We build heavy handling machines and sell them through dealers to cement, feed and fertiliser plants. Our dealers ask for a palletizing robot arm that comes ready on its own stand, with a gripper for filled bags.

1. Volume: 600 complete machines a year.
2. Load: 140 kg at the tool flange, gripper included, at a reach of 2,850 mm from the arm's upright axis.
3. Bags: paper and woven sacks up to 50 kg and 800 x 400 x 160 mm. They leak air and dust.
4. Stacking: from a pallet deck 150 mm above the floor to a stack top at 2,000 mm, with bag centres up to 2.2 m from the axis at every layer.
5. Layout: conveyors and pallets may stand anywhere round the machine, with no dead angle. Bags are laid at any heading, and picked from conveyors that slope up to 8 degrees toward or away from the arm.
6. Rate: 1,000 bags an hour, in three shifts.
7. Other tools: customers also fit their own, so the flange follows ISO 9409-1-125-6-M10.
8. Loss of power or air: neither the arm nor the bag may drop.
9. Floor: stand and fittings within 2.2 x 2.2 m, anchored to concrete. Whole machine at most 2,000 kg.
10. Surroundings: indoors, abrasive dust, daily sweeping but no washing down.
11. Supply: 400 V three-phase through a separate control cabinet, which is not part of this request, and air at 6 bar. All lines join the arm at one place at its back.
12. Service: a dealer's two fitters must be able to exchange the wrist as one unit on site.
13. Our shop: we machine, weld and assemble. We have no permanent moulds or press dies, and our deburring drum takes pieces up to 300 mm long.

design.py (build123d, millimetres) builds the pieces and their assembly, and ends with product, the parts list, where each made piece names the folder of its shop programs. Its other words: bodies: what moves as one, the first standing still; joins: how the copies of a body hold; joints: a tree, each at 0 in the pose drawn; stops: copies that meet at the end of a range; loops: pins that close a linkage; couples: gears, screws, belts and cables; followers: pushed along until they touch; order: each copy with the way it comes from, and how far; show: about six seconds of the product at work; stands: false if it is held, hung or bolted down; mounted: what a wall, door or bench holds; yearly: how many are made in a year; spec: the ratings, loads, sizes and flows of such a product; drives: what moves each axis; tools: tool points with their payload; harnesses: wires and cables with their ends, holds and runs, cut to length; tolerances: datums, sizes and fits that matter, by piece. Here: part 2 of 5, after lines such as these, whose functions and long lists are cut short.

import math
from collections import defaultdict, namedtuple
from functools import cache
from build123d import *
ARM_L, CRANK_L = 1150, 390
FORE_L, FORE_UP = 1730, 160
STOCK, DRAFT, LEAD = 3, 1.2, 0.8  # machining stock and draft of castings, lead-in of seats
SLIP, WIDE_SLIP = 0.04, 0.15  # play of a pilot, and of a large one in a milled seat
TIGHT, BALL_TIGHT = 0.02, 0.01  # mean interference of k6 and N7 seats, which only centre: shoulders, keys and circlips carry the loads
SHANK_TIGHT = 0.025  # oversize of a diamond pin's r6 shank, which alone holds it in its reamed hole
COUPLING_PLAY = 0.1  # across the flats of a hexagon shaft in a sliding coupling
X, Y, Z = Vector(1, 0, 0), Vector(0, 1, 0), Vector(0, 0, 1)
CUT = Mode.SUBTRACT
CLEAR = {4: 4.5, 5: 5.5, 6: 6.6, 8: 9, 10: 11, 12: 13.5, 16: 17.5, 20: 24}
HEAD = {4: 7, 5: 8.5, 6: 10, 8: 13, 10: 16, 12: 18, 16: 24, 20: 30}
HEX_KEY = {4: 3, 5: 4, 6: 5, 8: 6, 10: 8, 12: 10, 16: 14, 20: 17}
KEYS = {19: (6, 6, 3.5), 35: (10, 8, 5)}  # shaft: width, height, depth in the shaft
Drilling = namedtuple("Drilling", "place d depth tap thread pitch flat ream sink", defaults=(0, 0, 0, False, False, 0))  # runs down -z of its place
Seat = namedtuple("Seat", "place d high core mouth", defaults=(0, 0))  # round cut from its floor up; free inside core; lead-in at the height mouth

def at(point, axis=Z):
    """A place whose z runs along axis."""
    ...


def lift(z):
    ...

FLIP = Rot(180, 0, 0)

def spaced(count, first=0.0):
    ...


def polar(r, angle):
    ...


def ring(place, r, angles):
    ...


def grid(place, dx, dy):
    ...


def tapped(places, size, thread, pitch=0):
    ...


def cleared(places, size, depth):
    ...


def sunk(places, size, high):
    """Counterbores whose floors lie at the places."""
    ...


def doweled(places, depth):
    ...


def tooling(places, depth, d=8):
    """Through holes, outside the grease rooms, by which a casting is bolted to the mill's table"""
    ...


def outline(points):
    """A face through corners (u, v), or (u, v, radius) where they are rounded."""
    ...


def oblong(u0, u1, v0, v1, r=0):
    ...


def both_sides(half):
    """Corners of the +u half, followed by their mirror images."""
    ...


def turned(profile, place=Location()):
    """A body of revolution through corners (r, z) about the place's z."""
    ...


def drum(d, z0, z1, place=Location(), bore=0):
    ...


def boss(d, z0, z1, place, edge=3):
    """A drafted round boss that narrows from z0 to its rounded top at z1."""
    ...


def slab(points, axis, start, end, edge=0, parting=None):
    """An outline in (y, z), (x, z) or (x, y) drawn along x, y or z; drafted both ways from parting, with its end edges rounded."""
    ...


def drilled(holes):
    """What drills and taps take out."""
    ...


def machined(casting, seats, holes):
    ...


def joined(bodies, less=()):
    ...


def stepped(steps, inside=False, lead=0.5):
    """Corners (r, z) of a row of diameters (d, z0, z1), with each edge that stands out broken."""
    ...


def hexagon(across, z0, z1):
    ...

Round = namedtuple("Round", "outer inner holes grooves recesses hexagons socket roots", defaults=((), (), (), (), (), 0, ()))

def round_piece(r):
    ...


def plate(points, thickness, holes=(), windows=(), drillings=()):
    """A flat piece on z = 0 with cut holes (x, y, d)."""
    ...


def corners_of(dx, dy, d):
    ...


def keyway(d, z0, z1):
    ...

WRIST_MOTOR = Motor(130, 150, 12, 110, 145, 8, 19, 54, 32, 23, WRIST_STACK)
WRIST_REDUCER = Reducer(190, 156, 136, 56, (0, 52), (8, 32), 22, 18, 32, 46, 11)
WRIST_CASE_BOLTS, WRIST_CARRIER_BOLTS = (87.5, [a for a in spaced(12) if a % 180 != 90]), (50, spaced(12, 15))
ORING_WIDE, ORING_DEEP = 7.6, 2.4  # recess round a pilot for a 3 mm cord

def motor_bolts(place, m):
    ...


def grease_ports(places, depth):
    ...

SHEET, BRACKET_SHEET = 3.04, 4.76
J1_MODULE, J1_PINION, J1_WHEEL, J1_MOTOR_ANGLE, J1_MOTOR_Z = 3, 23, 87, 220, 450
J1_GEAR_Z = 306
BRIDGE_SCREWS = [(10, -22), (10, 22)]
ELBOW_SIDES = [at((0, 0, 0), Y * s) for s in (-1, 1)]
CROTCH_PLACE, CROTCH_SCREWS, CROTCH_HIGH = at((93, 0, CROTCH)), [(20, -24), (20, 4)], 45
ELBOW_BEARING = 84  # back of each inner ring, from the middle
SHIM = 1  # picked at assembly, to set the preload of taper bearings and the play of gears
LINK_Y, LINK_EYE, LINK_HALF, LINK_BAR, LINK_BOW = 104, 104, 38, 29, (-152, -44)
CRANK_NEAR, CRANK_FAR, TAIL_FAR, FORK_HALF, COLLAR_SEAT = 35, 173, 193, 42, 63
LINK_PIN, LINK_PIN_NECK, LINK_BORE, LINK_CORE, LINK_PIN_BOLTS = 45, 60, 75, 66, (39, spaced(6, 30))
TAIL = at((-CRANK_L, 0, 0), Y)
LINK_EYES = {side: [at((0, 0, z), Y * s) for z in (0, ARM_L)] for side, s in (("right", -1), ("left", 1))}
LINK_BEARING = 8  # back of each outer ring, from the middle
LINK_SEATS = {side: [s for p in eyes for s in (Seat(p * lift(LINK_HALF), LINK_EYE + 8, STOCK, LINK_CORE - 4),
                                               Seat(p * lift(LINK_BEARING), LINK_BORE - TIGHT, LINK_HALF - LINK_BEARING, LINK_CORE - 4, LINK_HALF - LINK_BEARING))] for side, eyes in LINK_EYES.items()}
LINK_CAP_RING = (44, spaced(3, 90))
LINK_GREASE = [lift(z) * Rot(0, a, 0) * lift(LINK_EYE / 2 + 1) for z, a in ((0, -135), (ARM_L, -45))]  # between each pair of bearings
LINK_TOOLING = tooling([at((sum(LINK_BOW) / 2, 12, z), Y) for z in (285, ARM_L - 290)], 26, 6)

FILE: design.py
LINK_HOLES = LINK_TOOLING + tapped(ring(LINK_EYES["right"][1] * lift(LINK_HALF), *LINK_CAP_RING), 5, 11) + grease_ports(LINK_GREASE, 22)


@cache
def link_outside():
    back, front = LINK_BOW
    half = [(back, 200, 260), (-40, -20), (38, 20), (front, 175, 170)]
    side = [*half, *[(x, ARM_L - z, *r) for x, z, *r in half[::-1]]]
    with BuildPart() as part:
        add(slab(side, "y", -LINK_BAR, LINK_BAR, 9, 0))
        for eye in LINK_EYES["right"] + LINK_EYES["left"]:
            add(boss(LINK_EYE, 0, LINK_HALF + STOCK, eye, 2))
        add(boss(14, LINK_BAR - 12, LINK_BAR + 2, at((front - 10, 0, ARM_L / 2), -Y), 2))
        for s in (-1, 1):  # a long recess in each side
            add(slab(oblong(back + 17, front - 17, 250, ARM_L - 255, 24), "y", s * (LINK_BAR + 1), s * (LINK_BAR - 18), 8, s * (LINK_BAR + 1)), mode=CUT)
    return part.part


def link_cores():
    return [drum(LINK_CORE, -70, 70, eye) for eye in LINK_EYES["left"]]


def make_rear_link():
    return machined(joined([link_outside()], link_cores()), sum(LINK_SEATS.values(), []), LINK_HOLES)


LINK_NEAR, LINK_FAR = LINK_Y - LINK_BEARING - 20, LINK_Y + LINK_BEARING + 20  # backs of the inner rings


def pin_screws(flange):
    return ring(lift(flange + 10), *LINK_PIN_BOLTS)


def link_pin(start, flange, nose=()):
    """Folded, the link pulls 18 kN at rest and 59 kN at J3's limit: 59 and 190 MPa at the tail pin's shoulder. Two threads in the flange jack the pin out."""
    steps = [*nose, (LINK_PIN + TIGHT, start, LINK_FAR + SHIM), (LINK_PIN_NECK - SLIP, LINK_FAR + SHIM, flange), (96, flange, flange + 10)]
    jacks = tapped(ring(lift(flange + 10), LINK_PIN_BOLTS[0], spaced(2)), 8, 13)
    return Round(stepped(steps, lead=1), (), cleared(pin_screws(flange), 8, 12) + jacks + ([] if nose else tapped([lift(start) * FLIP], 10, 22)), roots=[((LINK_PIN + TIGHT) / 2, LINK_FAR + SHIM)])


CRANK_PIN = link_pin(LINK_NEAR + 1, CRANK_FAR, [(35 - SLIP, CRANK_NEAR + 3, LINK_NEAR + 1)])
TAIL_PIN = link_pin(LINK_NEAR, TAIL_FAR)
PIN_COLLAR = Round(stepped([(LINK_PIN_NECK - SLIP, COLLAR_SEAT, LINK_NEAR)]), stepped([(35, COLLAR_SEAT, LINK_NEAR)], True))
RETAINER = Round(stepped([(54, 0, 6)]), stepped([(11, 0, 6)], True))
LINK_CAP_SCREWS = ring(lift(6.5), *LINK_CAP_RING)
LINK_CAP = Round(stepped([(LINK_EYE - 2, 0, 12)], lead=1.5), stepped([(70, 0, 8), (0, 8, 12)], True), sunk(LINK_CAP_SCREWS, 5, 5.5) + cleared(LINK_CAP_SCREWS, 5, 8))


def make_crank_pin():
    return round_piece(CRANK_PIN)


def make_tail_pin():
    return round_piece(TAIL_PIN)


def make_pin_collar():
    return round_piece(PIN_COLLAR)


def make_retainer():
    return round_piece(RETAINER)


def make_link_cap():
    return round_piece(LINK_CAP)


# ---------------------------------------------------------------- elbow housing: x along the forearm
GEARBOX_X, NOSE_X, NOSE_D, MOTOR_PLATE, ELBOW_HALF, KEEL = -145, 62, 204, 19.05, 97, -66
WRIST_MODULE, J4_PINION, J4_WHEEL, J5_PINION, J5_WHEEL, CHEEK_TEETH = 2, 20, 52, 26, 46, 47
WRIST_CENTRES = WRIST_MODULE * (J4_PINION + J4_WHEEL) / 2
WRIST_MOTORS = [(y, FORE_UP + z) for y, z in (polar(WRIST_CENTRES, 200), polar(WRIST_CENTRES, -20))]  # J4, J5
GEARBOX, GEARBOX_PAD = both_sides([(137, 42, 14), (137, 222, 22), (40, 242, 60)]), 49
GEARBOX_SCREWS = [(-118, 56), (0, 56), (118, 56), (-112, 211), (0, 229), (112, 211)]
GEARBOX_DOWELS = [(-60, 56), (60, 220)]
NOSE = at((NOSE_X, 0, FORE_UP), X)
NOSE_BOLTS, NOSE_DOWELS = (91.5, spaced(12, 15)), (91.5, spaced(2))
KEEL_PLACE, KEEL_ENDS, KEEL_HALF, KEEL_SCREWS = at((-204, -19, KEEL), -Z), (-42, 114), 73, (26, 128)
KEEL_BOSSES = [at((x, y, KEEL - 6), -Z) for x in (-279, -68) for y in (-82, 57)]
GUARD_PLACE, GUARD_HOLES = at((0, -ELBOW_HALF, 0), -Y), [(-280, -30), (-280, 15), (-200, 15)]
ELBOW_POSTS = [at((x, -42, 22), -Z) * Rot(0, 0, 180) for x in (-130, -275)]
ELBOW_GREASE = [at((-118, s * 136, 150), Y * s) for s in (-1, 1)] + [at((-15, -88, FORE_UP), -Y)]  # grease in and out, and a leak check of the dry shaft way
SHIELD_T = 6.5
SHIELD_SEAT = ELBOW_BEARING - 29.75 - SHIELD_T
NOSE_FACE = Seat(NOSE, NOSE_D, STOCK)
SHAFT_WAY, SLEEVE_X, SLEEVE_SCREWS = 76, -96, (43.5, spaced(6, 30))  # the drive tubes go in through the seat of the elbow's sleeve
SLEEVE_SEAT = at((SLEEVE_X, 0, FORE_UP), -X)
ELBOW_SEATS = {
    "gearbox": [Seat(SLEEVE_SEAT, 108, STOCK, SHAFT_WAY - 10), Seat(SLEEVE_SEAT * lift(-19), SHAFT_WAY, 19, SHAFT_WAY - 10, 19)],
    **{side: [Seat(p * lift(ELBOW_HALF), 150, STOCK, 96), Seat(p * lift(SHIELD_SEAT), 110 - TIGHT, ELBOW_HALF - SHIELD_SEAT, 96, ELBOW_HALF - SHIELD_SEAT)] for side, p in zip(("right", "left"), ELBOW_SIDES)},
}
TAIL_BORE = TAIL_FAR - LINK_Y - FORK_HALF + 1
ELBOW_SEATS["left"] += [Seat(TAIL * lift(TAIL_FAR), 110, 2 * STOCK, 48), Seat(TAIL * lift(TAIL_FAR - TAIL_BORE), LINK_PIN_NECK, TAIL_BORE, 48, TAIL_BORE)]
ELBOW_LEFT, TAIL_WEB, KEEL_ROOT = 90, (-30, 26), GEARBOX_X + 2  # the tail's web and the keel's roof run into hub and gearbox, which take the link's pull
ELBOW_TOOLING = [*tooling([at((-300, y, z), -X) for y, z in ((136, -14), (136, 10))], 104, 9), *tooling([at((x, y, -45), Y * y) for x in (-145, -190) for y in (-ELBOW_HALF, 60)], 32, 6),
                 *[h for y, depth in ((-ELBOW_HALF, 32), (ELBOW_LEFT, 62)) for h in tooling([at((-145, y, 5), Y * y)], depth, 6)]]
ELBOW_HOLES = [
    *ELBOW_TOOLING, *tapped(ring(NOSE, *NOSE_BOLTS), 10, 23), *tapped([at((GEARBOX_X, *p), -X) for p in GEARBOX_SCREWS], 8, 19),
    *doweled([at((GEARBOX_X, *p), -X) for p in GEARBOX_DOWELS] + ring(NOSE, *NOSE_DOWELS), 14),
    *tapped(ring(TAIL * lift(TAIL_FAR), *LINK_PIN_BOLTS), 8, 18), *tapped(grid(KEEL_PLACE, *KEEL_SCREWS), 6, 11), *tapped(ring(SLEEVE_SEAT, *SLEEVE_SCREWS), 5, 10),
    *tapped([GUARD_PLACE * Pos(*p) for p in GUARD_HOLES], 8, 15), *grease_ports(ELBOW_GREASE, 36), *tapped(KEEL_BOSSES, 10, 16), *tapped(ELBOW_POSTS, 8, 19),
]


@cache
def elbow_outside():
    barrel = [(0, -100), (104, -100), (86, -62, 30), (86, 28, 6), (NOSE_D / 2, 32, 4), (NOSE_D / 2, NOSE_X + STOCK), (0, NOSE_X + STOCK)]
    relief = [(-140, 40), (140, 40), (140, 76), (130, 76), (130, GEARBOX_PAD, 10), (-140, GEARBOX_PAD)]
    gearbox = joined([slab(GEARBOX, "x", GEARBOX_X - 20, -84, 10)], [slab(oblong(-150, 150, 0, 260), "x", GEARBOX_X - 30, GEARBOX_X - STOCK), slab(relief, "x", GEARBOX_X - 10, GEARBOX_X + 1)])
    hub = turned([(0, -ELBOW_HALF - STOCK), (70, -ELBOW_HALF - STOCK), (77, -90, 6), (77, 90, 6), (70, ELBOW_HALF + STOCK), (0, ELBOW_HALF + STOCK)], ELBOW_SIDES[1])
    return joined([
        slab([(-305, KEEL, 14), (20, KEEL), (52, 20, 30), (52, 120), (-110, 120), (KEEL_ROOT, 60), (KEEL_ROOT, 35, 6), (-305, 35, 8)], "y", -ELBOW_HALF, 60, 5),
        hub & slab(oblong(-110, 110, -90, 90), "x", -90, NOSE_X + STOCK), slab(oblong(-100, 48, 30, 130, 10), "y", 40, ELBOW_LEFT, 6),
        gearbox, turned(barrel, at((0, 0, FORE_UP), X)), boss(30, 70, 89, at((-15, 0, FORE_UP), -Y)), *[boss(22, -30, 0, p, 1.5) for p in KEEL_BOSSES],
        slab([(-300, 50), (-150, 50), (-235, TAIL_FAR - 6, 20), (-300, TAIL_FAR - 6)], "z", *TAIL_WEB, 6),  # the tail reaches out to the link
        slab([(-220, TAIL_WEB[0]), (0, TAIL_WEB[0]), (0, 60), (KEEL_ROOT, 60), (KEEL_ROOT, TAIL_WEB[1], 15), (-220, TAIL_WEB[1])], "y", 40, ELBOW_LEFT, 6),
        slab([(ELBOW_LEFT - 20, 0), (ELBOW_LEFT + 40, 52), (ELBOW_LEFT + 40, 66), (ELBOW_LEFT - 20, 66)], "x", KEEL_ROOT, -105, 3),  # haunch under the gearbox
        slab([(-CRANK_L - 56, -60, 54), (-240, -42, 10), (-240, 38, 10), (-CRANK_L - 56, 61, 54)], "y", LINK_Y + FORK_HALF, TAIL_FAR - 2, 4), boss(98, TAIL_FAR - 10, TAIL_FAR + STOCK, TAIL, 2),
    ])


@cache
def elbow_rooms():
    gears = joined([drum(116, -170, -95, at((0, 0, FORE_UP), X)), *[drum(84, -170, -95, at((0, *p), X)) for p in WRIST_MOTORS], slab(oblong(-114, 114, 72, 190, 20), "x", -170, -102, 4)],
                   [drum(102, -6, STOCK, SLEEVE_SEAT)])
    shafts = turned([(0, -120), (SHAFT_WAY / 2 - STOCK, -120), (SHAFT_WAY / 2 - STOCK, -79), (72, -74, 14), (72, 36, 8), (63, 46), (63, 90), (0, 90)], at((0, 0, FORE_UP), X))
    cables = joined([slab(oblong(-70, 32, -100, 22, 10), "x", -330, -60), slab([(-116, -100), (100, -100), (100, 24), (36, 24, 10), (36, 79, 10), (-66, 79, 20), (-116, 56, 10)], "y", -44, 44, 6), drum(100, -120, 120, ELBOW_SIDES[1])])
    pockets = joined([slab([(-114, 0), (20, 0), (20, 90, 8), (-78, 90, 8), (-114, 54, 8)], "y", -78, -36, 5), slab(oblong(-84, 20, 46, 90, 8), "y", 36, 72, 5)], [drum(144, -90, 90, ELBOW_SIDES[1])])
    return [joined([gears, shafts]), joined([cables, pockets]), drum(48, LINK_Y, TAIL_FAR + 30, TAIL)]


@cache
def elbow_casting():
    return joined([elbow_outside()], elbow_rooms())


def make_elbow_housing():
    with BuildPart() as part:
        add(elbow_casting())
        add(slab(oblong(-150, 150, 40, 260), "x", GEARBOX_X - 2 * STOCK, GEARBOX_X), mode=CUT)
    return machined(part.part, sum(ELBOW_SEATS.values(), [NOSE_FACE]), ELBOW_HOLES)


MOTOR_PLATE_PLACE = Location(Plane((GEARBOX_X, 0, 0), x_dir=-Y, z_dir=-X))
MOTOR_PADS = [Pos(-y, z, MOTOR_PLATE) for y, z in WRIST_MOTORS]
MOTOR_PLATE_SEATS = [s for p in MOTOR_PADS for s in (Seat(p * lift(-ORING_DEEP), WRIST_MOTOR.pilot + ORING_WIDE, ORING_DEEP, 78), Seat(p * lift(-7), WRIST_MOTOR.pilot, 7, 78, 7 - ORING_DEEP))]
MOTOR_PLATE_SCREWS = [Pos(y, z, MOTOR_PLATE) for y, z in GEARBOX_SCREWS]
MOTOR_PLATE_HOLES = [Drilling(Pos(0, FORE_UP) * FLIP, 20, 2),  # clears the end of the J5 shaft
                     *tapped([q for p in MOTOR_PADS for q in motor_bolts(p, WRIST_MOTOR)], 8, 11), *doweled([Pos(-y, z, MOTOR_PLATE) for y, z in GEARBOX_DOWELS], 22), *cleared(MOTOR_PLATE_SCREWS, 8, 21)]


def motor_plate_blank():
    return plate(GEARBOX, MOTOR_PLATE, [(y, z, 80) for y, z in WRIST_MOTORS])


def make_motor_plate():
    return machined(motor_plate_blank(), MOTOR_PLATE_SEATS, MOTOR_PLATE_HOLES)


GREASE_SHIELD = Round(stepped([(110 - WIDE_SLIP, 0, SHIELD_T)]), stepped([(0, 0, 2), (96, 2, SHIELD_T)], True))  # behind each elbow bearing, dished for its cage


def make_grease_shield():
    return round_piece(GREASE_SHIELD)


def make_keel_cover():
    return plate(oblong(*KEEL_ENDS, -KEEL_HALF, KEEL_HALF, 6), SHEET, corners_of(*KEEL_SCREWS, CLEAR[6]) + [(x, y, 6) for x in (82, 100) for y in (-36, -12, 12, 36)])


def make_motor_guard():
    return plate([(-318, -62, 10), (-160, 16, 6), (-160, 34, 4), (-335, 34, 14), (-362, 150, 8), (-396, 142, 8)], BRACKET_SHEET, [(*p, CLEAR[8]) for p in GUARD_HOLES])


# ---------------------------------------------------------------- forearm: x from the elbow, on the tube's axis
WRIST_L, WRIST_FLANGE_D, FORE_WALL = 210, 164, 10
FORE_END = FORE_L - WRIST_L
FORE_ROWS = [(300, 78), (1100, 70), (1470, 62)]  # x, outside radius
FORE_BOSSES = [at((x, s * 42, 76)) for x in (370, 520, 1115) for s in (-1, 1)]
WRIST_BOLTS, WRIST_DOWELS = (70, spaced(8, 22.5)), (70, spaced(2))
ALONG = at((0, 0, 0), X)
FORE_ROOT, FORE_TIP = at((NOSE_X, 0, 0), -X), at((FORE_END, 0, 0), X)
FORE_ROOT_BOLTS = ring(ALONG * lift(NOSE_X + 20), *NOSE_BOLTS)
FORE_GREASE = [at((1476, s * 65, 8), Y * s) for s in (-1, 1)]  # leak checks: the tube is dry
HUMP_TOP, FORE_GATE, FORE_FLAT = 132, at((800, 0, -74), -Z), 99
FORE_PEG = Drilling(at((FORE_END - 11, FORE_FLAT, 0), Y), 16, FORE_FLAT - WRIST_FLANGE_D / 2)  # the casting lies on a flat and on a peg, which is then drilled away
FORE_FACES = [Seat(FORE_ROOT, NOSE_D + 2, STOCK), Seat(FORE_TIP, WRIST_FLANGE_D + 2, STOCK), Seat(FORE_GATE, 60, STOCK)]  # dowels in place of pilots
FORE_EAR = (NOSE_X + 11, NOSE_D / 2 + 8)  # on the flange's rim, so that no hole for the mill's table notches the tube
FORE_TOOLING = tooling([at((FORE_EAR[0], -8, FORE_EAR[1]), -Y)], 18, 6) + grease_ports(FORE_GREASE, 20)
FORE_HOLES = [*FORE_TOOLING, *doweled(ring(FORE_ROOT, *NOSE_DOWELS), 23), *doweled(ring(FORE_TIP, *WRIST_DOWELS), 14),
              *cleared([p * lift(-20) * FLIP for p in FORE_ROOT_BOLTS], 10, 22), *tapped(ring(FORE_TIP, *WRIST_BOLTS), 10, 24), *tapped(FORE_BOSSES, 6, 12), FORE_PEG]


def hump(wall):
    """The hollow hump over the forearm's end."""
    return slab([(1090 + 6 * wall, 0), (1492 - wall, 0), (1484 - wall, HUMP_TOP - wall, 24 - wall), (1370, HUMP_TOP - wall, 150), (1090 + 6 * wall, 56)], "y", wall - 36, 36 - wall, 16 - wall, 0)


@cache
def forearm_outside():
    tube = [(0, NOSE_X - STOCK), (NOSE_D / 2, NOSE_X - STOCK), (NOSE_D / 2, NOSE_X + 20, 2), (77, NOSE_X + 20, 5), *[(r, x) for x, r in FORE_ROWS], (FORE_ROWS[-1][1], FORE_END - 27, 3),
            (WRIST_FLANGE_D / 2, FORE_END - 25, 4), (WRIST_FLANGE_D / 2, FORE_END + STOCK), (0, FORE_END + STOCK)]
    ear = slab(oblong(FORE_EAR[0] - 8, FORE_EAR[0] + 8, NOSE_D / 2 - 10, FORE_EAR[1] + 8, 6), "y", -8, 8, 0, 0)
    return joined([turned(tube, ALONG), ear, hump(0), FORE_GATE * slab(oblong(-16, 16, -9, STOCK), "y", -12, 12, 0, 0), slab(oblong(1270, FORE_END - 12, -24, 24, 8), "y", -66, 66, 5, 0)],
                  [slab([(NOSE_X - 4, FORE_FLAT - 2), (NOSE_X + 2, FORE_FLAT - 2), (NOSE_X + 4, FORE_FLAT), (2 * NOSE_X, FORE_FLAT), (2 * NOSE_X, NOSE_D), (NOSE_X - 4, NOSE_D)], "z", -50, 50)])


def forearm_bosses():
    return [boss(24, -30, 0, p) for p in FORE_BOSSES]


@cache
def forearm_room():
    bore = [(0, -20), (52, -20), (52, NOSE_X + 30), *[(r - FORE_WALL, x) for x, r in FORE_ROWS], (44, FORE_END - 22), (44, FORE_END + 80), (0, FORE_END + 80)]
    return joined([turned(bore, ALONG), hump(FORE_WALL)])


def make_forearm():
    return machined(joined([forearm_outside(), *forearm_bosses()], [forearm_room()]), FORE_FACES, FORE_HOLES)


# ---------------------------------------------------------------- wrist: about the crossing of J4 and J5
HOUSING_NEAR, HOUSING_FAR, TILT_NEAR, TILT_IN, TILT_RING, TILT_SOLE = 58, 64, 108, 60, (66, 96), -152
LOW_SHAFT = -WRIST_MODULE * CHEEK_TEETH
LOW_SEAT, QUILL_END, QUILL_D, SOLE_R, TILT_SEAL, TILT_BEARING = 66, 84, 56, 97, 64, 72
RIGHT, LEFT = ELBOW_SIDES
LOW_RIGHT, SOLE, WRIST_ROOT = lift(LOW_SHAFT) * RIGHT, at((0, 0, TILT_SOLE), -Z), at((-WRIST_L, 0, 0), -X)
QUILL_SCREWS, TILT_COVER_RING = (33.5, spaced(4, 45)), (107.5, spaced(12, 15))
WRIST_ROOT_BOLTS = ring(ALONG * lift(20 - WRIST_L), *WRIST_BOLTS)
GEAR_CASE = both_sides([(63, TILT_SOLE, 12), (63, 64, 30)])
GEAR_COVER_SCREWS = [(s * x, z) for s in (-1, 1) for x, z in ((38, 52), (54, -44), (51, -140))]
WRIST_GREASE = [at((55, -10, 0), X), at((0, -10, 55))]  # inlet
WRIST_BUFFER = at((-130, 0, -62), -Z)  # the tilt body meets it 2 degrees past the range of J4
TILT_GREASE = [Rot(0, 0, a) * at((SOLE_R - 1, 0, -137.5), X) for a in spaced(2, 15)]  # inlet
GEAR_CASE_OUTLET = at((GEAR_CASE[0][0] - 2, 11 - TILT_NEAR, LOW_SHAFT), X)  # lets out the cheek gears' grease, which goes in through their cover
TILT_POST = Rot(0, 0, -45) * at((SOLE_R, 0, -137.5), X)


def wrist_reducer_seats(place, face):
    d = WRIST_REDUCER.body
    return [Seat(place, face, STOCK, d - 16), Seat(place * lift(-ORING_DEEP), d + ORING_WIDE, ORING_DEEP, d - 16), Seat(place * lift(-9), d, 9, d - 16, 9 - ORING_DEEP)]


HOUSING_SEATS = {
    "root": [Seat(WRIST_ROOT, WRIST_FLANGE_D + 8, STOCK, 74), Seat(WRIST_ROOT * lift(-5), 100, 5, 74, 5), Seat(WRIST_ROOT * lift(-66), 84, 61, 74, 61)],
    "left": wrist_reducer_seats(LEFT * lift(HOUSING_FAR), 204),
    "right": [Seat(RIGHT * lift(HOUSING_NEAR), 112, STOCK, 46), Seat(RIGHT * lift(33), QUILL_D, HOUSING_NEAR - 33, 46, HOUSING_NEAR - 33)],
}
HOUSING_TOOLING = tooling(ring(LEFT * lift(HOUSING_FAR + STOCK), 90, spaced(4, 45)), 42, 6)
NECK_ANGLE = 180  # the reducer's screw over the neck's grease room has a short, flat-bottomed hole
HOUSING_CASE_HOLES = [*tapped(ring(LEFT * lift(HOUSING_FAR), WRIST_CASE_BOLTS[0], [a for a in WRIST_CASE_BOLTS[1] if a != NECK_ANGLE]), 8, 14),
                      tapped(ring(LEFT * lift(HOUSING_FAR), WRIST_CASE_BOLTS[0], [NECK_ANGLE]), 8, 12)[0]._replace(flat=True)]
HOUSING_HOLES = [*HOUSING_TOOLING, *doweled(ring(WRIST_ROOT, *WRIST_DOWELS), 23), *cleared([p * lift(-20) * FLIP for p in WRIST_ROOT_BOLTS], 10, 22), *HOUSING_CASE_HOLES,
                 *tapped(ring(RIGHT * lift(HOUSING_NEAR), *QUILL_SCREWS), 5, 11), *grease_ports(WRIST_GREASE, 16), *tapped([WRIST_BUFFER * Pos(s * 18, 0) for s in (-1, 1)], 6, 11)]
TILT_SEATS = {
    "sole": wrist_reducer_seats(SOLE, 210),
    "right": [Seat(lift(-44) * RIGHT * lift(TILT_NEAR), 256, STOCK), Seat(RIGHT * lift(TILT_SEAL), 100, 87 - TILT_SEAL, 88), Seat(LOW_RIGHT * lift(LOW_SEAT), 82, 21, 46), Seat(LOW_RIGHT * lift(33), QUILL_D, LOW_SEAT - 33, 46, LOW_SEAT - 33)],
    "left": [Seat(LEFT * lift(TILT_RING[1]), 236, 5, 190), Seat(LEFT * lift(TILT_RING[1] - 8), 200, 8, 190, 8)],
}
TILT_TOOLING = tooling(ring(LEFT * lift(TILT_RING[1] + STOCK), TILT_COVER_RING[0], (0, 180, 240, 300)), 36, 5)
TILT_HOLES = [*TILT_TOOLING, *tapped(ring(SOLE, *WRIST_CASE_BOLTS), 8, 14), *tapped(ring(LOW_RIGHT * lift(LOW_SEAT), *QUILL_SCREWS), 5, 11),
              *tapped([RIGHT * Pos(*p, TILT_NEAR) for p in GEAR_COVER_SCREWS], 5, 11), *tapped(ring(LEFT * lift(TILT_RING[1]), *TILT_COVER_RING), 6, 15), *grease_ports(TILT_GREASE, 36), *tapped([TILT_POST], 8, 13),
              *tapped([GEAR_CASE_OUTLET * lift(2)], 10, 14, 1)]


@cache
def housing_outside():
    neck = [(0, -WRIST_L - STOCK), (WRIST_FLANGE_D / 2, -WRIST_L - STOCK), (WRIST_FLANGE_D / 2, 20 - WRIST_L, 2), (58, 20 - WRIST_L, 3), (52, -120, 200), (52, -10), (0, -10)]
    barrel = [(0, -HOUSING_NEAR - STOCK), (50, -HOUSING_NEAR - STOCK), (56, -50, 8), (56, 14, 14), (98, 34, 12), (98, HOUSING_FAR + STOCK), (0, HOUSING_FAR + STOCK)]
    return joined([turned(neck, ALONG), turned(barrel, LEFT), slab([(-170, 20), (-60, 20), (-60, 60), (-100, 60, 20), (-170, 44)], "z", -22, 22, 8, 0), WRIST_BUFFER * slab(oblong(-33, 33, -15, 15, 6), "z", -14, 0, 1.5, -14)],
                  [slab(oblong(-250, -150, WRIST_FLANGE_D / 2 - 3, 100), "z", -50, 50)])  # a flat to stand on


@cache
def housing_room():
    return joined([turned([(0, -260), (39, -260), (39, -150), (44, -145), (44, -36, 4), (36, -28, 4), (0, -28)], ALONG),
                   turned([(0, -100), (25, -100), (25, -41), (43, -41, 5), (43, 51, 3), (72, 51, 3), (72, 100), (0, 100)], LEFT)])


def make_wrist_housing():
    return machined(joined([housing_outside()], [housing_room()]), sum(HOUSING_SEATS.values(), []), HOUSING_HOLES)


@cache
def tilt_casting():
    near, far = TILT_RING
    outside = [
        slab(GEAR_CASE, "y", -TILT_NEAR - STOCK, -TILT_IN, 6, -TILT_NEAR - STOCK),
        turned([(0, TILT_SOLE - STOCK), (SOLE_R, TILT_SOLE - STOCK), (SOLE_R, -120, 8), (66, -104, 10), (0, -104)]),
        slab(oblong(-58, 58, -145, -103, 12), "y", -70, near + 10), turned([(0, -6), (36, -6, 24), (36, 40), (0, 40)], LOW_RIGHT), slab(oblong(-44, 44, -130, -59, 18), "y", -70, -36, 6),
        turned([(0, near), (115, near, 5), (115, far + STOCK), (0, far + STOCK)], LEFT), slab(both_sides([(62, -146, 10), (100, -50)]), "y", near + 2, far - 2, 4)]
    rooms = [
        drum(194, near - 1, 120, LEFT), drum(92, TILT_IN - 1, 120, RIGHT), drum(104, 86, 120, RIGHT), drum(104, 86, 120, LOW_RIGHT),
        turned([(0, 8), (29.5, 8, 12), (29.5, 34), (25, 38), (25, LOW_SEAT + STOCK), (38, LOW_SEAT + STOCK), (38, 100), (0, 100)], LOW_RIGHT),
        turned([(0, -170), (72, -170), (72, -140, 3), (31, -136, 4), (31, -110, 2), (16, -98), (0, -98)])]
    return joined([*outside, turned([(0, -120), (44, -120), (38, -103, 6), (20, -90, 6), (0, -90)])], rooms)


def make_tilt_body():
    return machined(tilt_casting(), sum(TILT_SEATS.values(), []), TILT_HOLES)


GEAR_COVER_PLUG = Pos(8, 36, BRACKET_SHEET)
GEAR_COVER_HOLES = [Drilling(GEAR_COVER_PLUG, 9, 10, 10, 7, 1)]


def make_gear_cover():
    return plate(GEAR_CASE, BRACKET_SHEET, [(*p, CLEAR[5]) for p in GEAR_COVER_SCREWS], drillings=GEAR_COVER_HOLES)


J4_OUT = HOUSING_FAR - WRIST_REDUCER.flange[0] + WRIST_REDUCER.length
TILT_COVER_RIM, TILT_COVER_HUB = ring(lift(TILT_RING[1] + 8), *TILT_COVER_RING), ring(lift(J4_OUT + 7), *WRIST_CARRIER_BOLTS)
TILT_COVER = Round([*stepped([(200 - WIDE_SLIP, TILT_RING[1] - 5, TILT_RING[1]), (230, TILT_RING[1], TILT_RING[1] + 8)]), (100, TILT_RING[1] + 8), (82, J4_OUT + 7)],
                   stepped([(192, TILT_RING[1] - 5, 98), (160, 98, J4_OUT - 3), (WRIST_REDUCER.carrier, J4_OUT - 3, J4_OUT), (0, J4_OUT, J4_OUT + 7)], True),
                   cleared(TILT_COVER_RIM, 6, 10) + cleared(TILT_COVER_HUB, 8, 9))
# Tool face to ISO 9409-1-125-6-M10
TOOL_BOLTS, TOOL_DOWEL, TOOL_RECESS, TOOL_FLANGE_T = (62.5, spaced(6)), (62.5, [30]), 80, 15
FLANGE_SCREWS = ring(lift(8.5) * FLIP, *WRIST_CARRIER_BOLTS)
TOOL_FLANGE = Round(stepped([(160, 0, 12), (150, 12, TOOL_FLANGE_T + 3)], lead=1), stepped([(TOOL_RECESS, 0, TOOL_FLANGE_T), (WRIST_REDUCER.carrier, TOOL_FLANGE_T, TOOL_FLANGE_T + 3)], True),
                    [*sunk(FLANGE_SCREWS, 8, 8.5), *cleared(FLANGE_SCREWS, 8, 8), *tapped(ring(FLIP, *TOOL_BOLTS), 10, 18), Drilling(ring(Location(), *TOOL_DOWEL)[0] * FLIP, 10, 10, ream=True)])


def make_tilt_cover():
    return round_piece(TILT_COVER)


def make_tool_flange():
    return round_piece(TOOL_FLANGE)


# ---------------------------------------------------------------- gears and shafts
Gear = namedtuple("Gear", "module teeth face blank keyed")
BACKLASH, BROACH_STOCK = 0.15, 0.2
# The wrist's trains reverse at every bag, so their gears sit on hexagon shafts: at most 40 MPa on the flats at rated torque, 90 at the current limit
J4_HEX, J5_HEX, HEAD_HEX = 27, 13, 56
J4_FLATS, J5_FLATS = J4_HEX - 0.036, J5_HEX - 0.03  # of the shafts, in the middle of f8
SHAFT_BAND, BORE_BANDS = 0.013, {J4_HEX: 0.039, J5_HEX: 0.032}  # plus or minus, on the place of each flat
J4_ROUND, J5_ROUND, RAMP = 29.8, 14.8, 1  # over their turned corners, which the bearings pass; a ramp leads up to each journal


def tip(module, teeth):
    return module * (teeth + 2)


def hexagon_gear(teeth, width, across, hub=()):
    steps = [(tip(WRIST_MODULE, teeth), 0, width), *hub]
    return Gear(WRIST_MODULE, teeth, (0, width), Round(stepped(steps), stepped([(across - BROACH_STOCK, 0, steps[-1][2])], True, 1), socket=across), 0)


def motor_pinion(teeth, z0, z1):
    """On a wrist motor's shaft, with z from the motor's flange."""
    steps = [(32, 6, z0), (tip(WRIST_MODULE, teeth), z0, z1), (32, z1, PINION_END)]
    return Gear(WRIST_MODULE, teeth, (z0, z1), Round(stepped(steps[:2 if z1 == PINION_END else 3]), stepped([(WRIST_MOTOR.shaft, 6, PINION_END)], True)), WRIST_MOTOR.shaft)


PINION_END, J1_PINION_END = 57, J1_MOTOR_Z - J1_GEAR_Z + 1
CENTRE_GEAR_SCREWS, CENTRE_GEAR_JOURNAL = (69, spaced(6)), (100 + TIGHT, 28, 41)
CENTRE_GEAR_JACKS = tapped(ring(lift(25), 105, spaced(3, 30)), 8, 28)
GEARS = {
    "j1_pinion": Gear(J1_MODULE, J1_PINION, (J1_PINION_END - 27, J1_PINION_END), Round(stepped([(56, 6, J1_PINION_END - 27), (tip(J1_MODULE, J1_PINION), J1_PINION_END - 27, J1_PINION_END)]),
                      stepped([(35, 6, J1_PINION_END - 16), (46, J1_PINION_END - 16, J1_PINION_END)], True)), 35),
    "centre_gear": Gear(J1_MODULE, J1_WHEEL, (0, 25), Round(stepped([(tip(J1_MODULE, J1_WHEEL), 0, 25), (107, 25, 28), CENTRE_GEAR_JOURNAL]), stepped([(86, 0, 41)], True),
                        sunk(ring(lift(16), *CENTRE_GEAR_SCREWS), 8, 9) + cleared(ring(lift(16), *CENTRE_GEAR_SCREWS), 8, 18) + CENTRE_GEAR_JACKS), 0),
    "j4_pinion": motor_pinion(J4_PINION, 38, PINION_END),
    "j5_pinion": motor_pinion(J5_PINION, 21, 36),
    "j4_wheel": hexagon_gear(J4_WHEEL, 13, J4_HEX, [(38, 13, 15)]),
    "j5_wheel": hexagon_gear(J5_WHEEL, 14.5, J5_HEX),
    "cheek_gear": hexagon_gear(CHEEK_TEETH, 16, J5_HEX),
}


def involute_teeth(module, teeth):
    """20 degree teeth, 2.25 modules deep, the first on +x."""
    r = module * teeth / 2
    base, root, top = r * math.cos(math.radians(20)), r - 1.25 * module, r + module

    def unrolled(radius):
        a = math.acos(base / max(radius, base))
        return math.tan(a) - a

    def flank(middle, side, radius):
        return Vector(*polar(radius, middle + side * math.degrees((math.pi * module / 2 - BACKLASH) / (2 * r) + unrolled(r) - unrolled(radius))))

    low, edges = max(base, root), []
    radii = [low + (top - low) * (k / 4) ** 1.5 for k in range(5)]
    for middle in spaced(teeth):
        for side in (-1, 1):
            edges.append(Edge.make_spline([flank(middle, side, q) for q in radii]))
            if low > root:
                edges.append(Edge.make_line(flank(middle, side, root), flank(middle, side, low)))
        edges.append(Edge.make_three_point_arc(flank(middle, -1, top), polar(top, middle), flank(middle, 1, top)))
        edges.append(Edge.make_three_point_arc(flank(middle, 1, root), polar(root, middle + 180 / teeth), flank(middle + 360 / teeth, -1, root)))
    return Face(Wire(edges))


def spur_gear(g):
    root = g.module * (g.teeth / 2 - 1.25)
    with BuildPart() as part:
        add(round_piece(Round([(min(r, root - 0.5), z) for r, z in g.blank.outer])))
        extrude(lift(g.face[0]) * involute_teeth(g.module, g.teeth), g.face[1] - g.face[0], dir=Z)
        add(round_piece(Round(g.blank.inner)), mode=CUT)
        add(keyway(g.keyed, -1, 200) if g.keyed else hexagon(g.blank.socket, -1, 200) if g.blank.socket else drilled(g.blank.holes), mode=CUT)
    return part.part


def make_j1_pinion():
    return spur_gear(GEARS["j1_pinion"])


def make_centre_gear():
    return spur_gear(GEARS["centre_gear"])


def make_j4_pinion():
    return spur_gear(GEARS["j4_pinion"])


def make_j5_pinion():
    return spur_gear(GEARS["j5_pinion"])


def make_j4_wheel():
    return spur_gear(GEARS["j4_wheel"])


def make_j5_wheel():
    return spur_gear(GEARS["j5_wheel"])


def make_cheek_gear():
    return spur_gear(GEARS["cheek_gear"])


Circlip = namedtuple("Circlip", "groove slot t back lug hole gap")  # DIN 471
CIRCLIPS = {12: Circlip(11.5, 1.1, 1, 1.8, 3.3, 1.7, 3.3), 15: Circlip(14.3, 1.1, 1, 2.2, 3.6, 1.7, 3.3), 25: Circlip(23.9, 1.3, 1.2, 3, 4.4, 2, 4.2)}
BORE_CIRCLIP = Circlip(33.7, 1.3, 1.2, 3.2, 5.4, 2.5, 6.6)  # DIN 472, 32
SHAFT_END = {12: 2.5, 25: 4}  # from a shaft's tip to its gear


def clip_groove(c, face, side):
    return c.groove, *sorted((face, face + side * c.slot))


SMALL_BEVEL, LARGE_BEVEL, CHEEK_GEAR = (17, 34), (36, 55), (88, 104)  # seats on their shafts, from the cones' apex
CROSS_GEAR, CROSS_TIP = SMALL_BEVEL[0] + SHAFT_END[12], CHEEK_GEAR[1] + SHAFT_END[12]
CROSS_FLATS = [(CROSS_GEAR, SMALL_BEVEL[1] + SHIM / 2), (CHEEK_GEAR[0] - SHIM / 2, CHEEK_GEAR[1])]
CROSS_SHAFT = Round(stepped([(12, SMALL_BEVEL[0], CROSS_GEAR), (J5_ROUND, CROSS_GEAR, CROSS_FLATS[0][1] - RAMP), (15 + BALL_TIGHT, CROSS_FLATS[0][1], 44), (19, 44, 75),
                             (15 + BALL_TIGHT, 75, CROSS_FLATS[1][0]), (J5_ROUND, CROSS_FLATS[1][0] + RAMP, CHEEK_GEAR[1]), (12, CHEEK_GEAR[1], CROSS_TIP)]),
                    grooves=[clip_groove(CIRCLIPS[12], CROSS_GEAR, -1), clip_groove(CIRCLIPS[12], CHEEK_GEAR[1], 1)], hexagons=[(J5_FLATS, *z) for z in CROSS_FLATS])
GEAR_SPACER = Round(stepped([(21, QUILL_END, CHEEK_GEAR[0])], lead=0.3), stepped([(15.1, QUILL_END, CHEEK_GEAR[0])], True, 0.3))

# Elbow and wrist each hold a like pair of stubs, J5's inside J4's, in their own bearings and seals: z from the tip of the J4 stub toward the forearm's middle
J5_TIP, J5_GEAR = (z - LARGE_BEVEL[0] for z in SMALL_BEVEL)
J4_TIPS = (GEARBOX_X - J5_TIP, FORE_L - LARGE_BEVEL[0])
NEEDLES, FRONT_BEARING, REAR_BEARING, INNER_BEARING = (0.5, 16.5), (19, 32), (50, 62), (76, 85)
STUB_SEAL, J4_COUPLING, J5_COUPLING = 72, (78, 96), (101, 127)
J4_STUB = Round(stepped([(25, 0, SHAFT_END[25]), (J4_ROUND, SHAFT_END[25], FRONT_BEARING[0] - RAMP), (30 + BALL_TIGHT, *FRONT_BEARING), (36, FRONT_BEARING[1], REAR_BEARING[0]),
                         (40 + BALL_TIGHT, *REAR_BEARING), (45, REAR_BEARING[1], STUB_SEAL + 2), (62, STUB_SEAL + 2, J4_COUPLING[1])], lead=LEAD),
                stepped([(21 - TIGHT, 0, NEEDLES[1]), (19, NEEDLES[1], INNER_BEARING[0] - 3), (28, INNER_BEARING[0] - 3, INNER_BEARING[0]), (32, INNER_BEARING[0], J4_COUPLING[1])], True, 0.3),
                grooves=[clip_groove(CIRCLIPS[25], SHAFT_END[25], -1)], recesses=[clip_groove(BORE_CIRCLIP, INNER_BEARING[1], 1)],
                hexagons=[(J4_FLATS, SHAFT_END[25], FRONT_BEARING[0]), (HEAD_HEX - COUPLING_PLAY, *J4_COUPLING)])
J5_JOURNALS = [(15, J5_GEAR, NEEDLES[1] + 1.5), (15 + BALL_TIGHT, INNER_BEARING[0] - SHIM, J5_COUPLING[0])]  # hardened and ground for needles and seal
J5_STUB = Round(stepped([(12, J5_TIP, J5_TIP + SHAFT_END[12]), (J5_ROUND, J5_TIP + SHAFT_END[12], J5_GEAR - RAMP), J5_JOURNALS[0],
                         (18, J5_JOURNALS[0][2], J5_JOURNALS[1][1]), J5_JOURNALS[1], (J5_ROUND, J5_COUPLING[0] + RAMP, J5_COUPLING[1])]),
                grooves=[clip_groove(CIRCLIPS[12], J5_TIP + SHAFT_END[12], -1), clip_groove(CIRCLIPS[15], INNER_BEARING[1], 1)],
                hexagons=[(J5_FLATS, J5_TIP + SHAFT_END[12], J5_GEAR), (J5_HEX - COUPLING_PLAY, *J5_COUPLING)])
SLEEVE_BORES = [(55, *FRONT_BEARING), (50, FRONT_BEARING[1], REAR_BEARING[0] - 0.1), (62, REAR_BEARING[0] - 0.1, STUB_SEAL)]
SLEEVE_FLANGE, SLEEVE_END = SLEEVE_X - J4_TIPS[0], WRIST_L - LARGE_BEVEL[0]
SLEEVE_HEADS = ring(lift(FRONT_BEARING[0] + 5) * FLIP, *SLEEVE_SCREWS)

ELBOW_SLEEVE = Round(stepped([(74, FRONT_BEARING[0], FRONT_BEARING[0] + 5), (98, FRONT_BEARING[0] + 5, SLEEVE_FLANGE), (SHAFT_WAY - SLIP, SLEEVE_FLANGE, STUB_SEAL)], lead=LEAD), stepped(SLEEVE_BORES, True), cleared(SLEEVE_HEADS, 5, 8))
WRIST_SLEEVE = Round(stepped([(84 - SLIP, FRONT_BEARING[0], SLEEVE_END - 5), (100 - SLIP, SLEEVE_END - 5, SLEEVE_END)], lead=1),
                     [*stepped([*SLEEVE_BORES, (SHAFT_WAY, STUB_SEAL, SLEEVE_END)], True)[:-2], (SHAFT_WAY / 2, SLEEVE_END - 3), (SHAFT_WAY / 2 + 5, SLEEVE_END)])  # its mouth leads the J4 tube in

# Two tubes float on the stubs' hexagons, so that the wrist comes off alone, no weld lies between a gear and its bearings, and the forearm can grow with heat; J5's draws out of J4's.
TUBE_FLOAT, J4_TUBE, J5_TUBE, TUBE_WALL, J4_COLLAR, J5_COLLAR, TUBE_LAP = 1, 65, 55, 2, 20, 10, 14
J4_HUB = Round(stepped([(SHAFT_WAY - 3, 0, J4_COLLAR + TUBE_LAP)], lead=1), stepped([(HEAD_HEX - BROACH_STOCK, 0, J4_COLLAR), (J4_TUBE - TIGHT, J4_COLLAR, J4_COLLAR + TUBE_LAP)], True, 1), socket=HEAD_HEX)
J5_HUB = Round(stepped([(J5_TUBE, 0, J5_COLLAR), (J5_TUBE - 2 * TUBE_WALL + TIGHT, J5_COLLAR, J5_COLLAR + TUBE_LAP)]), stepped([(J5_HEX - BROACH_STOCK, 0, J5_COLLAR + TUBE_LAP)], True, 1.5), socket=J5_HEX)
TUBES = {name: (d, TUBE_WALL, J4_TIPS[1] - J4_TIPS[0] - 2 * start - TUBE_FLOAT)  # diameter, wall, length
         for name, d, start in (("j4_tube", J4_TUBE, J4_COUPLING[0] + J4_COLLAR), ("j5_tube", J5_TUBE, J5_COUPLING[0] + J5_COLLAR))}


def quill(seat, flange):
    """Carries a cross shaft in two ball bearings; its flange lies on seat."""
    screws = ring(lift(QUILL_END - 6), *QUILL_SCREWS)
    return Round(stepped([(QUILL_D - SLIP, 35, seat), *flange]), stepped([(32, 35, 44), (27, 44, 75), (32, 75, QUILL_END)], True), sunk(screws, 5, 6) + cleared(screws, 5, QUILL_END - 5 - seat))


UPPER_QUILL = quill(HOUSING_NEAR, [(85, HOUSING_NEAR, TILT_BEARING), (80 + BALL_TIGHT, TILT_BEARING, QUILL_END)])
LOWER_QUILL = quill(LOW_SEAT, [(80, LOW_SEAT, QUILL_END)])


def make_j4_tube():
    d, wall, length = TUBES["j4_tube"]
    return joined([drum(d, 0, length, bore=d - 2 * wall)])


def make_j5_tube():
    d, wall, length = TUBES["j5_tube"]
    return joined([drum(d, 0, length, bore=d - 2 * wall)])


def make_j4_hub():
    return round_piece(J4_HUB)


def make_j5_hub():
    return round_piece(J5_HUB)


def make_j4_stub():
    return round_piece(J4_STUB)


def make_j5_stub():
    return round_piece(J5_STUB)


def make_cross_shaft():
    return round_piece(CROSS_SHAFT)


def make_gear_spacer():
    return round_piece(GEAR_SPACER)


def make_elbow_sleeve():
    return round_piece(ELBOW_SLEEVE)


def make_wrist_sleeve():
    return round_piece(WRIST_SLEEVE)


def make_upper_quill():
    return round_piece(UPPER_QUILL)


def make_lower_quill():
    return round_piece(LOWER_QUILL)


# ---------------------------------------------------------------- cable and hose brackets
Angle = namedtuple("Angle", "t foot leg foot_holes leg_holes")  # the foot (x, y) lies on z = 0, the leg (z, y) rises behind x = 0
BEND_R, HOSE_Y = 6, -90
BRIDGE_BACK, BRIDGE_HIGH = 54, 100
CABLE_BRIDGE = Angle(BRACKET_SHEET, [(78, -35, 6), (78, 43, 6)], [(30, -35, 10), (BRIDGE_HIGH + 12, -8, 8), (BRIDGE_HIGH + 12, 43, 8)],
                     [(x + BRIDGE_BACK, y, CLEAR[8]) for x, y in BRIDGE_SCREWS], [(BRIDGE_HIGH, 31, CLEAR[8])])
CLAMP_ANGLE = Angle(SHEET, [(29, -33, 4), (29, 36, 4)], [(20, -33, 8), (CROTCH_HIGH + 11, -6, 8), (CROTCH_HIGH + 11, 36, 8)], [(*p, CLEAR[6]) for p in CROTCH_SCREWS], [(CROTCH_HIGH, 25, CLEAR[8])])
# The arm's harness ends at a socket and an air union on the forearm's left bosses, so that the gripper's lines are changed alone
OUTLET_PLACE, OUTLETS = FORE_BOSSES[3] * Pos(24, 0) * Rot(0, 0, 180), [(30, 0, 16.4), (30, -34, 20.4)]
OUTLET_BRACKET = Angle(SHEET, [(24, -52, 10), (62, -16, 20), (190, -16, 6), (190, 16, 6)], [(48, -52, 8), (48, 16, 8)], [(24, 0, CLEAR[6]), (174, 0, CLEAR[6])], OUTLETS)
HOSE_SCREWS, HOSE_TIES = WRIST_BOLTS[1][3:7], [(32, 70), (255, 270)]
HOSE_BRACKET = Angle(SHEET, [(172, -92, 8), (172, -43, 6), (133, -43, 2), (115, -61, 56), (29, -61, 61), (29, 25, 56), (47, 43, 2), (40, 128, 8)],
                     [(24, -92, 4), (24, 12, 10), (92, 12, 20), (128, 76, 60), (180, 98, 30), (292, 286, 10), (252, 309, 10), (146, 128, 16)],
                     [(y - HOSE_Y, z, CLEAR[10]) for y, z in (polar(WRIST_BOLTS[0], a) for a in HOSE_SCREWS)], [(w + s * 7, v - s * 4, 6) for w, v in HOSE_TIES for s in (-1, 1)])


def angle_bracket(a):
    root, low, high = BEND_R + a.t, a.foot[0][1], a.foot[-1][1]
    foot, leg = (plate([(root, low), *corners, (root, high)], a.t, holes) for corners, holes in ((a.foot, a.foot_holes), (a.leg, a.leg_holes)))
    with BuildPart() as part:
        add(drum(2 * root, low, high, at((root, 0, root), Y), 2 * BEND_R))
        add(slab(oblong(0, root, 0, root), "y", low, high), mode=Mode.INTERSECT)
        add([foot, Location(Plane((a.t, 0, 0), x_dir=Z, z_dir=-X)) * leg])
    return part.part


def make_cable_bridge():
    return angle_bracket(CABLE_BRIDGE)


def make_clamp_angle():
    return angle_bracket(CLAMP_ANGLE)


def make_outlet_bracket():
    return angle_bracket(OUTLET_BRACKET)


def make_hose_bracket():
    return angle_bracket(HOSE_BRACKET)


# ---------------------------------------------------------------- gripper: z up, with 0 at the tool face, x along the bag
ADAPTER_H, HEAD_PLATE, RAIL, RAIL_L, RAIL_Y, YOKE, YOKE_X, YOKE_L = 50, 12.7, 40, 660, 115, 50, 225, 650
PIVOT_Y, PILLOW_H, PILLOW_BOLTS = 250, 36.5, 105
RAIL_TOP = -ADAPTER_H - HEAD_PLATE
YOKE_Z = RAIL_TOP - RAIL - YOKE / 2
PIVOT_Z = YOKE_Z - YOKE / 2 - PILLOW_H
COMB_OPEN, LEVER_T, LEVER_X, COMB_SHAFT_D, COMB_SHAFT_L = 48, 15.88, 166.5, 25, 500
TINES, TINE_PITCH, TINE_D, TINE_R = 8, 80, 12, 30
TINE_PATH = (100, 45, 26, 45, 150)  # straight, bend, straight, bend, straight
TINE_TOP, BAR_W, BAR_T, BAR_L, BAR_Z = -68, 30, 7.94, 600, (-85, -152)
BAR_SCREWS = [(s * (LEVER_X + LEVER_T / 2), 0) for s in (-1, 1)]
LEVER_EDGE, LEVER_BACK = -4, -25
RAM_X, RAM_PIVOT_Y, RAM_BORE, RAM_STROKE, RAM_SINK = 154, -90, 80, 60, 28
HORN, HORN_ANGLE = 74.6, 76  # from the pivot to the rod's eye, with the comb shut; the stroke then gives COMB_OPEN
RAM_SEAT = at((RAM_SINK - YOKE / 2, RAM_PIVOT_Y, 0), -X)  # the pivot screw's shoulder is sunk in the yoke, and takes the bending
PRESS_BODY, PRESS_STROKE, PRESS_SCREWS, PAD_SCREWS, PAD_T = 130, 60, (30, 84), (30, 90), 7.94
VALVE_AT, VALVE_SCREWS = (-20, -118), (140, 0)
RAIL_BOLTS, HEAD_BOLTS, HEAD_DOWELS, ADAPTER_SCREWS = 122, (62.5, (30, 150, 210, 330)), (62.5, spaced(2, 90)), ring(lift(-22) * FLIP, *TOOL_BOLTS)
ADAPTER = Round(stepped([(150, -ADAPTER_H, 0), (TOOL_RECESS - SLIP, 0, 6)], lead=1), stepped([(60, -ADAPTER_H, 6)], True),
                sunk(ADAPTER_SCREWS, 10, 28) + cleared(ADAPTER_SCREWS, 10, 24) + [Drilling(p, 10, 12, ream=True) for p in ring(Location(), *TOOL_DOWEL) + ring(lift(-ADAPTER_H) * FLIP, *HEAD_DOWELS)]
                + tapped(ring(lift(-ADAPTER_H) * FLIP, *HEAD_BOLTS), 10, 21) + [Drilling(p * FLIP, 15, 10, flat=True) for p in grid(lift(-ADAPTER_H), *PRESS_SCREWS)])
RAIL_HOLES = cleared([at((s * x, 0, RAIL / 2)) for s in (-1, 1) for x in (RAIL_BOLTS, YOKE_X)], 8, RAIL + 2)
YOKE_HOLES = (tapped([at((0, s * RAIL_Y, YOKE / 2)) for s in (-1, 1)], 8, 23) + tapped([at((0, s * PIVOT_Y + t * PILLOW_BOLTS / 2, -YOKE / 2), -Z) for s in (-1, 1) for t in (-1, 1)], 10, 23)
              + [Drilling(RAM_SEAT * lift(RAM_SINK), 20, RAM_SINK, flat=True)] + tapped([RAM_SEAT], 16, 26))
LEVER_HOLES = [Drilling(lift(LEVER_T), COMB_SHAFT_D, LEVER_T + 4, ream=True), *tapped([Pos(*polar(HORN, HORN_ANGLE), LEVER_T)], 12, LEVER_T + 4),
               Drilling(at((42, 0, LEVER_T / 2), X), 8, 88), *tapped([at((LEVER_EDGE, z, LEVER_T / 2), X) for z in BAR_Z], 8, 24)]
COMB_SHAFT_HOLES = [Drilling(at((COMB_SHAFT_D / 2, 0, s * (LEVER_X + LEVER_T / 2)), X), 8, COMB_SHAFT_D + 2) for s in (-1, 1)]
PAD_HOLES = [Drilling(p, CLEAR[8], PAD_T + 2, sink=18.4) for p in grid(lift(PAD_T), *PAD_SCREWS)]


def make_adapter():
    return round_piece(ADAPTER)


def make_head_plate():
    holes = [(*polar(HEAD_BOLTS[0], a), CLEAR[10]) for a in HEAD_BOLTS[1]] + corners_of(2 * RAIL_BOLTS, 2 * RAIL_Y, CLEAR[8]) + corners_of(*PRESS_SCREWS, CLEAR[8])
    return plate(oblong(-140, 140, -150, 150, 12), HEAD_PLATE, holes, drillings=HEAD_PLATE_HOLES)


HEAD_POST = (126, 14)
HEAD_PLATE_HOLES = [*tapped([Pos(VALVE_AT[0] + s * VALVE_SCREWS[0] / 2, VALVE_AT[1], HEAD_PLATE) for s in (-1, 1)], 5, 15), *tapped([Pos(*HEAD_POST, HEAD_PLATE)], 8, 16),
                    *[Drilling(p, 10, HEAD_PLATE + 3, ream=True) for p in ring(lift(HEAD_PLATE), *HEAD_DOWELS)]]


def rail_section():
    """A 40 x 40 profile with four 8 mm T-slots."""
    side = [(20, -18), (20, -4), (16, -4), (16, -9), (13, -9), (8, -4), (8, 4), (13, 9), (16, 9), (16, 4), (20, 4), (20, 18)]
    return [(x * c - y * s, x * s + y * c) for c, s in ((1, 0), (0, 1), (-1, 0), (0, -1)) for x, y in side]


def make_rail():
    return machined(slab(rail_section(), "x", -RAIL_L / 2, RAIL_L / 2), [], RAIL_HOLES)


def make_rail_plate():  # bridges the slot, so that a bolt bears on the profile's corners and not on its lips
    return plate(oblong(-18, 18, -18, 18, 3), BRACKET_SHEET, [(0, 0, CLEAR[8])])


def make_yoke():
    return machined(slab(oblong(-YOKE / 2, YOKE / 2, -YOKE / 2, YOKE / 2), "y", -YOKE_L / 2, YOKE_L / 2), [], YOKE_HOLES)


def make_lever():
    """Drawn with the comb shut: x outward, y up."""
    edge = [(42, -30, 30), (42, 94, 20), (0, 90, 20), (-42, 20, 40), (-42, -20, 30), (LEVER_BACK, -50, 30), (LEVER_BACK, -172, 12), (LEVER_EDGE, -172, 3), (LEVER_EDGE, -56, 12)]
    return plate(edge, LEVER_T, drillings=LEVER_HOLES)


def make_comb_shaft():
    return machined(drum(COMB_SHAFT_D, -COMB_SHAFT_L / 2, COMB_SHAFT_L / 2), [], COMB_SHAFT_HOLES)


def make_comb_bar():
    return plate(oblong(-BAR_L / 2, BAR_L / 2, -BAR_W / 2, BAR_W / 2, 4), BAR_T, [(*p, CLEAR[8]) for p in BAR_SCREWS])


def make_tine():
    first, bend1, middle, bend2, last = TINE_PATH
    with BuildPart() as part:
        with BuildLine():
            a = Line((0, 0), (0, -first))
            b = JernArc(a @ 1, a % 1, TINE_R, -bend1)
            c = Line(b @ 1, b @ 1 + (b % 1) * middle)
            d = JernArc(c @ 1, c % 1, TINE_R, -bend2)
            Line(d @ 1, d @ 1 + (d % 1) * last)
        with BuildSketch(Plane.XZ):
            Circle(TINE_D / 2)
        sweep()
    return part.part


def make_press_pad():
    reach = [(*polar(HEAD_BOLTS[0], a), 20) for a in HEAD_BOLTS[1]]  # a driver reaches the head plate's screws through these
    return plate(oblong(-140, 140, -105, 105, 20), PAD_T, reach, drillings=PAD_HOLES)


# ---------------------------------------------------------------- bought parts
def cap_screw(d, length):
    with BuildPart() as part:
        add(turned([(0, -length), (d / 2 - 0.6, -length), (d / 2, 0.6 - length), (d / 2, 0), (HEAD[d] / 2, 0), (HEAD[d] / 2, 0.9 * d), (HEAD[d] / 2 - 0.09 * d, d), (0, d)]))
        with BuildSketch(Plane.XY.offset(d)):
            RegularPolygon(HEX_KEY[d] / 2, 6, major_radius=False)
        extrude(amount=-0.55 * d, mode=CUT)
    return part.part


def washer(bore, d, t):
    return joined([drum(d, 0, t, bore=bore)])


def diamond_pin(d, length, shank):
    """The round shank is pressed in; the head is a sliding fit, relieved toward x, and bears on two lands toward y."""
    land = d / 4
    with BuildPart() as part:
        add(round_piece(Round(stepped([(d + SHANK_TIGHT, 0, shank), (d - SLIP / 2, shank, length)]))))
        with BuildSketch(Plane.XY.offset(shank)):
            Circle(d)
            add(outline(both_sides([(land / 2, -d / 2), (0.38 * d, 0), (land / 2, d / 2)])), mode=CUT)
        extrude(amount=length - shank, mode=CUT)
    return part.part


def make_nut():
    return joined([hexagon(13, 0, 6.8)], [drum(8, 0, 7)])


def parallel_key(d, length):
    width, height, _ = KEYS[d]
    with BuildPart() as part:
        with BuildSketch():
            SlotOverall(length, width)
        extrude(amount=height)
        chamfer(part.faces().sort_by(Axis.Z)[0].edges() + part.faces().sort_by(Axis.Z)[-1].edges(), 0.3 if width < 10 else 0.5)
    return part.part
